# Two-channel BNC feedthrough for ultra-high vacuum

**Who and why**
- Laboratories and instrument builders read detectors inside bakeable chambers. They need two coaxial signals through one port.

**Product**
- A flange with two BNC jacks on the air side and a bare contact pin for each on the vacuum side. The shields may share the chamber's ground.
- 200 a year.

**Must fit (mm)**
- CF63 port, ISO 3669: flange 114 across, 17.5 thick; recess 82.5; knife tip on 77.2, 0.65 below the face, with a 20° flank; eight 8.4 holes on 92.2. Copper gasket 82.35 × 63.7 × 2.
- 50 ohm BNC plugs, IEC 61169-8, with coupling rings 14.5 across: barrel 9.65; studs 2.0, 11.0 over the pair; stop shoulder 8.4 from the mouth; plug pins 1.32 to 1.37.
- Push-on vacuum contacts for a 2.4 pin, with 10 bare.

**Targets**
- Finger room between mated plugs: at least 8 mm.
- Reach: at most 20 mm past the sealing face and 15 mm past the air face, without plugs.
- Mass: under 1.5 kg, to hold up one-handed while bolting.
- Each channel: signals to 100 MHz, 1000 V DC, 3 A.
- Chamber at 1e-10 mbar: no trapped gas; helium leak below 2e-10 Pa·m³/s.
- -196 to 450 °C with plugs off; 500 bakes.
- Plug pull 445 N; a hand leaning sideways on a jack's mouth, 200 N; a lead pulling sideways on a pin's tip, 15 N.
- Each jack grips a 1.32 gauge pin with at least 0.56 N.

**Maker**
- A vacuum-hardware firm with machining, sheet metal, welding, furnaces, cleaning and leak testing. Its suppliers cover castings, forgings, glass, technical ceramics, plastics, springs and plating.

---

# Two coaxial lines through a bakeable wall

## What the brief asks of the joints

1. **Heat governs.** From 20 to 450 °C, stainless steel grows about 17 ppm/K, alumina 7 and an iron-nickel-cobalt sealing alloy about 5.5. Every joint between them must survive that 500 times.
2. **The loads are small but have long levers.** The atmosphere puts 0.1013 MPa × π/4 × 77.2² = 474 N on the flange. The harder cases are 200 N at a jack's mouth and 15 N at a pin's tip.

## Getting a signal through the wall

3. **Ceramic and brazed metal, not a bought jack on a rubber seal.** PTFE insulation is finished near 260 °C and rubber sooner. Alumina with silver-copper brazes takes 450 °C.

4. **Two separate terminals, not one ceramic disc.** Plugs 14.5 across with 8 mm between them need centres at least 22.5 apart, so a shared disc would be about 31 mm across. Its edge metal would move 15.5 × 11.5 ppm × 430 K = 0.08 mm against the steel. A 9.6 mm terminal moves 0.02 mm. I set the centres at 24, in line with two bolt holes.

5. **A metal sleeve between ceramic and steel.** Alumina brazed straight into the flange would face a mismatch of 10 ppm × 430 K = 0.43%, when it breaks near 0.1% strain. A Kovar shell carries the ceramic instead, and its thin neck bends at the steel.

6. **Shell and jack are one piece.** A barrel screwed to a separate sleeve would add a joint to the ground path and to the position of studs and stop shoulder.

## Welding without a crevice

7. **The weld is on the vacuum side.** A weld at the air face would leave a deep slot open to vacuum. The air side is therefore counterbored 12 across and 14.8 deep, leaving a 1.5 mm web that a laser melts right through.

8. **The shell sits inside the flange.** It is 27 mm long, and hung from the air face it would break the 15 mm limit. Sunk in the counterbore, it stands out 10.5 mm.

9. **The neck is 9.2 outside and 8.3 inside, a wall of 0.45.** It has 4.8 mm free between the weld's root and the ceramic's collar, which also keeps weld heat from the braze.
   - Plug pull: 445 N / 12.4 mm² = 36 MPa.
   - Hand load: 200 N × 25.3 mm / 25.8 mm³ = 196 MPa at the weld's root, against 345 MPa yield for annealed Kovar.

10. **A pilot squares the shell.** It is 11.94 across in the 12 mm counterbore, and it limits how far a harder knock can bend the neck. At -196 °C the 0.06 mm clearance loses about 12 × 11.5 ppm × 216 K = 0.03, so it stays free.

## The line inside the jack

11. **Sizes are set near 50 ohms.** Beside the socket, a 2.2 conductor, ceramic from 2.3 to 4.65 and a 7.4 bore give 60 × √(1.213 × 0.583) = 50 ohms. The collar falls to about 30 ohms, but it is only 4 mm long in a 3 m wavelength at 100 MHz.

12. **The ceramic is a tube with one collar.** The collar rests on a ledge in the shell and is brazed into the bore. On the vacuum side, more than 12 mm of ceramic surface separates the live cap from the shell. The narrowest open gap, in an unmated jack, is about 3 mm.

13. **A thin cap closes the vacuum end.** Its skirt lies outside the ceramic, so the cooling braze squeezes the alumina. The pin is brazed only here.

14. **Pin and socket are one piece of Kovar.** Beryllium-copper fingers would lose their temper in the braze furnace. These fingers are sized for annealed metal.
    - The slit is 11 mm long, and the fingers are closed to 1.0 at the mouth.
    - I estimate 2.1 to 2.5 N a finger and 220 MPa at the root.
    - The ceramic's guard bore stops a finger after 0.275 mm of travel, against 0.185 for the largest plug pin. That is 220 × 0.275 / 0.185 = 327 MPa as drawn. At the limits of bore, socket and mouth, the travel is 0.299 mm and the stress 356 MPa, over the 345 yield. Before release the guard bore must go from 2.3 to 2.25, which cuts the travel at the limits to 0.274 mm and the stress to 326 MPa.

## The knife edge and its disc

15. **Stainless 304 from a cross-forged disc.** In plain bar, inclusions run along the axis and could leak through a 1.5 mm web.

16. **The disc stays solid.** The product weighs 1.28 kg, so no pockets are needed.

17. **Two leak-test grooves run from rim to recess.** At 0.5 deep they stay above the knife tip's level. The rim also has a groove 1.1 wide and 0.4 deep.

## Making 200 a year

- **Flange:** turn both sides; drill, counterbore, ream and groove on the mill; form-grind the knife's flank so that its lay runs round the axis.
- **Shell:** turn and bore from bar, leaving a ring that the mill cuts down to two studs. The bores must be reachable from the two ends. Anneal and nickel-plate, with the weld lip masked.
- **Insulator:** press, turn green and fire. Firing scatters sizes by about 1%, so the air nose, collar, tip and ends are ground and the guard bore is diamond-reamed. Then metallise and nickel the two braze bands.
- **Pin:** turn both ends of drawn 2.4 wire, leaving the middle as drawn; drill, slit, close the fingers, anneal and plate.
- **Cap:** turn skirt, floor and bore in one chucking, part off, tumble, anneal and plate.
- **Bought in:** forged discs, filler rings, and Kovar to ASTM F15 from heats that show no martensite after 4 hours in liquid nitrogen. Gasket, bolts and plugs belong to the installation.

## Assembly

1. Stand the shell in a jig, lip up.
2. Drop in the insulator until its collar seats. Add a filler ring.
3. Drop in the pin until its cone seats at the end of the guard bore.
4. Lay a ring on the tip's step, fit the cap, and lay a ring on its hub.
5. Braze in vacuum at 800 to 830 °C, cool slowly and leak test. A bad terminal is found before it can spoil a flange.
6. Push both terminals into the flange from the air side. A jig holds the jacks, lines up the studs and sets the lips 0.2 above the recess floor.
7. Laser-weld each lip from the vacuum side.
8. Test for leaks, insulation, voltage, plug fit and grip. Clean and bag.

## Check against the brief

| Target | Verdict |
|---|---|
| CF63 and BNC sizes | Met: flange 114 × 17.5, recess 82.5, knife tip on 77.2 and 0.65 deep with a 20° flank, eight 8.4 holes on 92.2; barrel 9.65, studs 2.0 and 11.02 over the pair, shoulder at 8.4 |
| Bare pin, 10 mm | Met: 11.9 beyond the cap's hub, rounded tip included |
| Finger room, 8 mm | Met: 24 − 14.5 = 9.5 |
| Reach, 20 and 15 mm | Met: 16.5 and 10.5 |
| Mass, 1.5 kg | Met: 1.28 kg |
| 100 MHz | Met by calculation; the collar and the bare vacuum pin are short mismatches |
| 1000 V DC | To be tested; above 500 V plug and lead must be rated for it |
| 3 A | Pin alone makes little heat: about 6.5 milliohms × 3² = 0.06 W; contact resistance at both ends isn't in that sum, so heating at 3 A is to be measured |
| No trapped gas | Met if the weld penetrates fully; pin and neck clearances open to air |
| Helium leak | To be tested on every unit |
| -196 to 450 °C | To be tested; depends on the Kovar heat |
| 500 bakes | To be tested |
| 445 N pull | Met: 36 MPa in the neck; in each stud, loaded at its end, 222.5 × 0.685 / 0.785 = 194 MPa |
| 200 N sideways | Neck holds at 196 MPa; weld and web to be tested |
| 15 N at the pin | Pin 15 × 11.9 / 1.36 = 131 MPa; ceramic 15 × 13.6 / 4.35 = 47 MPa at the tip's root, before the notch effect; thin cap and its brazes to be tested |
| Grip, 0.56 N | To be tested; 2 × 2.1 × 0.17 = 0.71 N expected |

**Trade-offs and open points**
- A full bake still yields the weld joint slightly. I estimate a strain range of 0.4% at the root's corner and a life of some thousands of bakes, but only a cycling test will settle it, and that must come before release.
- Voltage must be off in rough vacuum, where the pins would glow. Nothing in the product enforces this; the buyer must be asked whether a pressure interlock can cut the supply.
- The guard bore is still drawn at 2.3 and must be changed to 2.25 before release.
- A scratch across the knife edge ends the flange's life.

design.py (build123d, millimetres) builds the pieces and their assembly, and ends with product, the parts list, where each made piece names the folder of its shop programs. Its other words: bodies: what moves as one, the first standing still; joins: how the copies of a body hold; order: each copy with the way it comes from, and how far; stands: false if it is held, hung or bolted down; mounted: what a wall, door or bench holds; part_of: the larger machine; yearly: how many are made in a year; spec: the ratings, loads, sizes and flows of such a product; tolerances: datums, sizes and fits that matter, by piece.

FILE: design.py
"""Dual BNC coaxial feedthrough, grounded shields, on a CF63 knife-edge flange."""
from math import radians, tan

from build123d import *


# Flange. Sealing face: CF63 (ISO 3669), for a copper gasket and eight M8 bolts
FLANGE_D = 114
FLANGE_T = 17.5
AXIS_Z = FLANGE_D / 2
BOLTS = 8
BOLT_CIRCLE = 92.2
BOLT_HOLE = 8.4
RECESS_D = 82.5
FLOOR_DEPTH = 1.2
KNIFE_D = 77.2
KNIFE_DEPTH = 0.65
KNIFE_FLANK = 20  # outer flank, degrees from the face
KNIFE_BACK = 20  # inner flank, degrees from the axis
KNIFE_ROOT = 0.4  # radius into the floor
KNIFE_FOOT_D = KNIFE_D - 2 * (FLOOR_DEPTH - KNIFE_DEPTH) * tan(radians(KNIFE_BACK))
WALL_DEPTH = KNIFE_DEPTH + (RECESS_D - KNIFE_D) / 2 * tan(radians(KNIFE_FLANK))
WALL_ROOT = 0.1  # radius between flank and wall
RIM_CHAMFER = 0.3
EDGE = 0.2  # broken edges
RIM_GROOVE_W = 1.1
RIM_GROOVE_DEPTH = 0.4
LEAK_W = 1
LEAK_DEPTH = 0.5
LEAK_ANGLE = 180 / BOLTS  # midway between two holes
SPACING = 24
TERMINALS = [(-SPACING / 2, 0), (SPACING / 2, 0)]
WELD_HOLE = 9.6
WEB = 1.5  # thin enough to be welded right through, so that no crevice is left at the root
RELIEF_D = 12  # air-side counterbore: frees sleeve and braze from the flange
RELIEF_DEPTH = FLANGE_T - FLOOR_DEPTH - WEB
COUNTERSINK_D = 17  # leads the shell in and clears a plug's coupling ring

# Jack: BNC, 50 ohms (IEC 61169-8); lengths from its mouth
MOUTH = 28  # behind the sealing face
BARREL_D = 9.65
LEAD_IN_D = 8.9
ENTRY_D = 8.4
ENTRY_L = 2
CONTACT_D = 8.13  # takes the plug's outer contact
CONTACT_START = 3
REFERENCE = 8.4  # shoulder that stops the plug
STUD_D = 2
STUD_SPAN = 11.02  # middle of 10.97 to 11.07
STUD_AT = 4.23  # far side in the middle of 5.18 to 5.28
INSULATOR_AT = 3.3
SOCKET_AT = 3.4

# Socket: two long, tapered fingers, sized for Kovar as the furnace leaves it (yield 345 MPa). Each presses a plug's pin
# of 1.32 to 1.37 with 2.1 to 2.5 N, at 220 MPa, and meets the ceramic before it yields
SOCKET_D = 2.2
SOCKET_BORE = 1.45
SOCKET_MOUTH = 1  # between the closed tips
SOCKET_LEAD_IN = 0.15
SOCKET_L = 12
SOCKET_DEPTH = 11.5
SLIT_L = 11
SLIT_ROOT = 0.3
SLIT_MOUTH = 1.1  # before the fingers are closed

# Shell, from the jack's mouth to the weld lip
LIP_PROUD = 0.2  # over the recess floor; it melts into the weld
SHELL_L = MOUTH - FLOOR_DEPTH + LIP_PROUD
WELD_PLAY = 0.04
SLEEVE_D = WELD_HOLE - WELD_PLAY
SLEEVE_BORE = 8.3
NECK_D = 9.2  # a thin wall that flexes as the flange outgrows the Kovar, and gives to the ceramic
NECK_END = MOUTH - FLOOR_DEPTH - WEB  # at the weld's root
PILOT_D = RELIEF_D - 0.06  # slides in the counterbore: squares the shell and stops a knock from bending the neck
PILOT_AT = MOUTH - FLANGE_T + (COUNTERSINK_D - RELIEF_D) / 2
PILOT_L = 2
LEDGE_AT = 16.5  # carries the insulator's collar
LINE_BORE = 7.4  # near 50 ohms round pin and ceramic

# Insulator
NOSE_D = 4.65  # both ends; a BNC plug takes 4.72 at most
NOSE_OUT = 3.8  # before the sealing face, under the cap
INSULATOR_L = MOUTH + NOSE_OUT - INSULATOR_AT
INSULATOR_BORE = 2.6  # the pin is free in it
GUARD_BORE = 2.3  # centres the socket and backs its fingers
GUARD_L = SOCKET_AT - INSULATOR_AT + SOCKET_L + (GUARD_BORE - SOCKET_D) / 2  # ends in the pin's seat
BRAZE_GAP = 0.12  # on the diameter: room for metallising, nickel and silver-copper filler
COLLAR_D = SLEEVE_BORE - BRAZE_GAP
COLLAR_AT = LEDGE_AT - INSULATOR_AT
COLLAR_L = 4
COLLAR_FILLET = 0.3
CHAMFER = 0.1  # on collar and tip, and the radius at the tip's root

# Pin and cap
PIN_D = 2.4  # takes a push-on contact or a screw barrel
PIN_OUT = 16.5  # before the sealing face
PIN_L = MOUTH + PIN_OUT - SOCKET_AT
CAP_D = 4.6
CAP_T = 0.3  # floor of the cup
CAP_BORE = 2.5  # leaves the braze gap round the pin
CAP_HUB_D = 2.9
CAP_HUB_H = 0.5  # blends into the floor
SKIRT_BORE = 3.95  # the skirt shrinks onto the ceramic from outside as the braze cools
SKIRT_L = 0.6
TIP_D = SKIRT_BORE - BRAZE_GAP  # ground end of the insulator
TIP_L = SKIRT_L + 0.3  # leaves a seat for the filler ring at the skirt's rim


def make_flange():
    """Sealing face on z = 0, looking up."""
    rim, wall = FLANGE_D / 2, RECESS_D / 2
    with BuildPart() as flange:
        with BuildSketch(Plane.XZ) as section:
            Polygon((0, -FLANGE_T), (rim, -FLANGE_T), (rim, 0), (wall + EDGE, 0), (wall, -EDGE),
                    (wall, -WALL_DEPTH), (KNIFE_D / 2, -KNIFE_DEPTH), (KNIFE_FOOT_D / 2, -FLOOR_DEPTH),
                    (0, -FLOOR_DEPTH), align=None)
            fillet(section.vertices().group_by(Axis.Y)[1], WALL_ROOT)
            fillet(section.vertices().group_by(Axis.X)[1], KNIFE_ROOT)
            chamfer(section.vertices().group_by(Axis.X)[-1], RIM_CHAMFER)
            with Locations((rim, -FLANGE_T / 2)):
                Rectangle(2 * RIM_GROOVE_DEPTH, RIM_GROOVE_W, mode=Mode.SUBTRACT)
        revolve(axis=Axis.Z)
        with PolarLocations(BOLT_CIRCLE / 2, BOLTS):
            CounterSinkHole(BOLT_HOLE / 2, BOLT_HOLE / 2 + EDGE, counter_sink_angle=90)
        with BuildSketch():  # leak-test grooves
            Rectangle(FLANGE_D + 1, LEAK_W, rotation=LEAK_ANGLE)
        extrude(amount=-LEAK_DEPTH, mode=Mode.SUBTRACT)
        with Locations(Pos(0, 0, -FLANGE_T) * Rot(180, 0, 0)):
            with Locations(*TERMINALS):
                CounterBoreHole(WELD_HOLE / 2, RELIEF_D / 2, RELIEF_DEPTH)
                CounterSinkHole(RELIEF_D / 2, COUNTERSINK_D / 2, RELIEF_DEPTH, counter_sink_angle=90)
            with PolarLocations(BOLT_CIRCLE / 2, BOLTS):
                CounterSinkHole(BOLT_HOLE / 2, BOLT_HOLE / 2 + EDGE, counter_sink_angle=90)
    return flange.part


def make_shell():
    """BNC barrel and weld sleeve in one; the jack's mouth on z = 0."""
    with BuildPart() as shell:
        with BuildSketch(Plane.XZ) as section:
            Polygon((LEAD_IN_D / 2, 0), (BARREL_D / 2 - EDGE / 2, 0), (BARREL_D / 2, EDGE / 2),
                    (BARREL_D / 2, PILOT_AT), (PILOT_D / 2, PILOT_AT), (PILOT_D / 2, PILOT_AT + PILOT_L - EDGE),
                    (PILOT_D / 2 - EDGE, PILOT_AT + PILOT_L), (NECK_D / 2, PILOT_AT + PILOT_L),
                    (NECK_D / 2, NECK_END), (SLEEVE_D / 2, NECK_END), (SLEEVE_D / 2, SHELL_L),
                    (SLEEVE_BORE / 2, SHELL_L), (SLEEVE_BORE / 2, LEDGE_AT), (LINE_BORE / 2, LEDGE_AT),
                    (LINE_BORE / 2, REFERENCE), (CONTACT_D / 2, REFERENCE), (CONTACT_D / 2, CONTACT_START),
                    (ENTRY_D / 2, ENTRY_L), (ENTRY_D / 2, LEAD_IN_D - ENTRY_D), align=None)
            fillet(section.vertices().group_by(Axis.Y)[-1], EDGE)  # weld lip
        revolve(axis=Axis.Z)
        with BuildPart():  # bayonet studs
            with Locations((0, 0, STUD_AT)):
                Cylinder(STUD_D / 2, STUD_SPAN, rotation=(90, 0, 0))
                Cylinder(STUD_SPAN / 2, 2 * STUD_D, mode=Mode.INTERSECT)
                Cylinder(ENTRY_D / 2, 2 * STUD_D, mode=Mode.SUBTRACT)
    return shell.part


def make_insulator(guard=GUARD_BORE):
    """Alumina tube with a collar; air end on z = 0. It is fired with a smaller guard bore."""
    nose, collar, tip, bore = NOSE_D / 2, COLLAR_D / 2, TIP_D / 2, INSULATOR_BORE / 2
    with BuildPart() as insulator:
        with BuildSketch(Plane.XZ) as section:
            Polygon((guard / 2, 0), (nose, 0), (nose, COLLAR_AT), (collar, COLLAR_AT), (collar, COLLAR_AT + COLLAR_L),
                    (nose, COLLAR_AT + COLLAR_L), (nose, INSULATOR_L - TIP_L), (tip, INSULATOR_L - TIP_L),
                    (tip, INSULATOR_L), (bore, INSULATOR_L), (bore, GUARD_L + bore - GUARD_BORE / 2),
                    (guard / 2, GUARD_L + (guard - GUARD_BORE) / 2), align=None)
            fillet(section.vertices().group_by(Axis.X)[-2].sort_by(Axis.Y)[1:3], COLLAR_FILLET)
            fillet(section.vertices().sort_by_distance((tip, INSULATOR_L - TIP_L))[0], CHAMFER)
            chamfer(section.vertices().group_by(Axis.X)[-1], CHAMFER)
            chamfer(section.vertices().group_by(Axis.Y)[-1].sort_by(Axis.X)[-1], CHAMFER)
            chamfer(section.vertices().group_by(Axis.Y)[0].sort_by(Axis.X)[-1], EDGE)
        revolve(axis=Axis.Z)
    return insulator.part


def make_pin(mouth=SOCKET_MOUTH):
    """Centre conductor; the socket's mouth on z = 0. Before the fingers are closed, the mouth is as wide as the bore."""
    pin_r, socket_r, bore_r = PIN_D / 2, SOCKET_D / 2, SOCKET_BORE / 2
    closed, lead_r = (SOCKET_BORE - mouth) / 2, bore_r + SOCKET_LEAD_IN
    with BuildPart() as pin:
        for share in (0, 0.5, 1):  # one finger, bowed inward from its root to its tip
            with BuildSketch(Pos(-closed * share**2, 0, SLIT_L * (1 - share))):
                Circle(socket_r)
                Circle(bore_r, mode=Mode.SUBTRACT)
                split(bisect_by=Plane.YZ.offset((SLIT_ROOT + (SLIT_MOUTH - SLIT_ROOT) * share) / 2))
        loft()
        with Locations((-closed, 0, 0)):
            Cone(lead_r, 0, lead_r, align=(Align.CENTER, Align.CENTER, Align.MIN), mode=Mode.SUBTRACT)
        mirror(about=Plane.YZ)
        with BuildSketch(Plane.XZ):
            with BuildLine():
                Polyline((0, PIN_L), (0, SOCKET_DEPTH), (bore_r, SOCKET_DEPTH), (bore_r, SLIT_L), (socket_r, SLIT_L),
                         (socket_r, SOCKET_L), (pin_r, SOCKET_L + pin_r - socket_r), (pin_r, PIN_L - pin_r))
                RadiusArc((pin_r, PIN_L - pin_r), (0, PIN_L), -pin_r)
            make_face()
        revolve(axis=Axis.Z)
    return pin.part


def make_cap():
    """A thin cup that seals the pin to the insulator's tip; its floor lies on z = 0."""
    with BuildPart() as cap:
        with BuildSketch(Plane.XZ):
            with BuildLine():
                foot, top = (CAP_HUB_D / 2 + CAP_HUB_H, CAP_T), (CAP_HUB_D / 2, CAP_T + CAP_HUB_H)
                Polyline(top, (CAP_BORE / 2, top[1]), (CAP_BORE / 2, 0), (SKIRT_BORE / 2, 0), (SKIRT_BORE / 2, -SKIRT_L),
                         (CAP_D / 2, -SKIRT_L), (CAP_D / 2, CAP_T), foot)
                RadiusArc(foot, top, CAP_HUB_H)
            make_face()
        revolve(axis=Axis.Z)
    return cap.part


if __name__ == "__main__":
    shell, insulator, pin, cap = make_shell(), make_insulator(), make_pin(), make_cap()
    face = Pos(0, 0, AXIS_Z) * Rot(90, 0, 0)
    mouths = [face * Pos(x, y, -MOUTH) for x, y in TERMINALS]
    assembly = Compound(children=[
        face * make_flange(),  # Flange-1
        *[mouth * shell for mouth in mouths],  # Shell
        *[mouth * Pos(0, 0, INSULATOR_AT) * insulator for mouth in mouths],  # Insulator
        *[mouth * Pos(0, 0, SOCKET_AT) * pin for mouth in mouths],  # Pin
        *[mouth * Pos(0, 0, MOUTH + NOSE_OUT) * cap for mouth in mouths],  # Cap
    ])

VACUUM, AIR = [0, -1, 0], [0, 1, 0]
product = {
    "name": "Dual BNC coaxial vacuum feedthrough on a CF63 flange",
    "yearly": 200,
    "part_of": "vacuum chamber",
    "stands": False,
    "mounted": ["Flange-1"],
    # Kovar is ordered to ASTM F15 from heats that show no martensite after 4 hours in liquid nitrogen.
    "pieces": {
        "Flange": {"folder": "flange", "material": "stainless steel 304", "finish": "stainless"},
        "Shell": {"folder": "shell", "material": "nickel alloy Kovar", "finish": "nickel"},
        "Insulator": {"folder": "insulator", "material": "ceramic Al2O3", "finish": "white ceramic"},
        "Pin": {"folder": "pin", "material": "nickel alloy Kovar", "finish": "nickel"},
        "Cap": {"folder": "cap", "material": "nickel alloy Kovar", "finish": "nickel"},
    },
    "bodies": {"feedthrough": ["Flange-1"]},
    # Silver-copper vacuum braze at collar, tip and pin; then a laser weld through the web round each lip, from the vacuum side.
    # The three filler rings of a terminal, their fillets and the weld beads aren't drawn
    "joins": [[f"{a}-{n}", f"{b}-{n}", "braze"] for n in (1, 2)
              for a, b in (("Insulator", "Shell"), ("Cap", "Insulator"), ("Pin", "Cap"))]
    + [[f"Shell-{n}", "Flange-1", "weld"] for n in (1, 2)],
    # Insulator, pin and cap each seat and centre on the piece before. The welding jig takes the jacks as plugs do:
    # it lines up their studs and holds the lips at their height
    "order": [
        *[{"group": f"terminal {n}", "steps": [
            {"put": [f"Shell-{n}"]},
            {"put": [f"Insulator-{n}"], "from": VACUUM, "travel": 30},
            {"put": [f"Pin-{n}"], "from": VACUUM, "travel": 35},
            {"put": [f"Cap-{n}"], "from": VACUUM, "travel": 20}]} for n in (1, 2)],
        {"put": ["Flange-1"]},
        *[{"put": [f"@terminal {n}"], "from": AIR, "travel": 40} for n in (1, 2)],
    ],
    "spec": {
        "size": [FLANGE_D, MOUTH + PIN_OUT, FLANGE_D],
        "grams": 1280,
        "mates": [["Flange-1", "CF63 flange", [0, 0, AXIS_Z], VACUUM],
                  *[[f"Shell-{n}", "BNC jack", [x, MOUTH, AXIS_Z], AIR] for n, (x, _) in enumerate(TERMINALS, 1)]],
        "vacuum": ["Flange-1"] + [f"{name}-{n}" for name in ("Shell", "Insulator", "Pin", "Cap") for n in (1, 2)],
        "mbar": 1e-10,
        "bake_c": 450,
        "range_c": [-196, 450],
        "celsius": [-196, 450],
        "volts": 1000,  # DC, from each pin to the flange; above 500 the plug and lead must be rated for it
        "amps": 3,  # a pin; signals to 100 MHz
        # The atmosphere inside the knife edge, a BNC coupling's rated pull, a hand leaning on a jack,
        # and a lead pulling sideways at a pin's tip
        "loads": [{"on": "Flange-1", "newtons": 470, "way": VACUUM, "at": [0, FLANGE_T, AXIS_Z]},
                  {"on": "Shell-1", "newtons": 445, "way": AIR, "at": [-SPACING / 2, MOUTH - STUD_AT, AXIS_Z]},
                  {"on": "Shell-2", "newtons": 200, "way": [0, 0, -1], "at": [SPACING / 2, MOUTH, AXIS_Z]},
                  {"on": "Pin-1", "newtons": 15, "way": [0, 0, -1], "at": [-SPACING / 2, -PIN_OUT, AXIS_Z]}],
    },
    # The knife's tip is held to 0.05 in depth and its flank to Ra 0.4, and the socket's mouth to 0.02, by gauges;
    # none of them is a plane or round face to name
    "tolerances": {
        "Flange": {"general": "ISO 2768-mK", "datums": [[0, FLANGE_D / 2 - 2, 0], [0, RECESS_D / 2, -KNIFE_DEPTH]],
                   "features": [{"at": [0, RECESS_D / 2, -KNIFE_DEPTH], "size": "H9"},
                                {"at": [BOLT_CIRCLE / 2, 0, -FLANGE_T / 2], "d": BOLT_HOLE, "position": 0.2},
                                {"at": [0, 0, -FLOOR_DEPTH], "place": 0.05, "ra": 0.8},
                                *[{"at": [x, RELIEF_D / 2 - EDGE, -FLOOR_DEPTH - WEB], "place": 0.05} for x, _ in TERMINALS],
                                *[{"at": [x, y, -FLANGE_T / 2], "d": RELIEF_D, "size": "H8"} for x, y in TERMINALS],
                                *[{"at": [x, y, -FLOOR_DEPTH - 1], "d": WELD_HOLE, "size": "H7"} for x, y in TERMINALS]]},
        "Shell": {"general": "ISO 2768-fH", "datums": [[(LEAD_IN_D + EDGE) / 2, 0, 0], [BARREL_D / 2, 0, REFERENCE]],
                  "features": [{"at": [SLEEVE_D / 2, 0, NECK_END + 1], "size": "h8"},
                               {"at": [NECK_D / 2, 0, LEDGE_AT], "size": "h9"},
                               {"at": [PILOT_D / 2, 0, PILOT_AT + 1], "size": "h8"},
                               {"at": [SLEEVE_BORE / 2, 0, LEDGE_AT + 2], "size": "H8", "ra": 0.8},
                               {"at": [BARREL_D / 2, 0, REFERENCE], "size": [-0.04, 0.04]},
                               {"at": [ENTRY_D / 2, 0, ENTRY_L / 2], "size": [-0.05, 0.05]},
                               {"at": [CONTACT_D / 2, 0, REFERENCE - 2], "size": [-0.02, 0.02]},
                               {"at": [0, STUD_SPAN / 2, STUD_AT], "size": [-0.04, 0.04]},
                               *[{"at": [0, side * (STUD_SPAN / 2 - EDGE), STUD_AT], "d": STUD_D, "size": [-0.03, 0.03],
                                  "position": 0.06} for side in (1, -1)],
                               *[{"at": [d / 2 + EDGE / 2, 0, z], "place": 0.05} for d, z in (
                                   (LINE_BORE, REFERENCE), (LINE_BORE, LEDGE_AT), (NECK_D, NECK_END))]]},
        "Insulator": {"features": [{"at": [COLLAR_D / 2, 0, COLLAR_AT + COLLAR_L / 2], "size": "h8"},
                                   {"at": [NOSE_D / 2, 0, COLLAR_AT / 2], "size": "h8", "position": 0.02},
                                   {"at": [TIP_D / 2, 0, INSULATOR_L - SKIRT_L], "size": "h8", "position": 0.02},
                                   {"at": [GUARD_BORE / 2, 0, GUARD_L / 2], "size": "H8", "position": 0.02},
                                   {"at": [INSULATOR_BORE / 2 + EDGE, 0, 0], "place": 0.03},
                                   {"at": [LINE_BORE / 2, 0, COLLAR_AT], "place": 0.03}]},
        "Pin": {"features": [{"at": [SOCKET_D / 2, 0, SOCKET_DEPTH], "size": "h8"},
                             {"at": [PIN_D / 2, 0, PIN_L / 2], "size": "h8"}]},
        "Cap": {"general": "ISO 2768-fH",
                "features": [{"at": [SKIRT_BORE / 2, 0, -SKIRT_L / 2], "size": "H8"},
                             {"at": [CAP_BORE / 2, 0, CAP_T], "size": "H8"}]},
    },
}
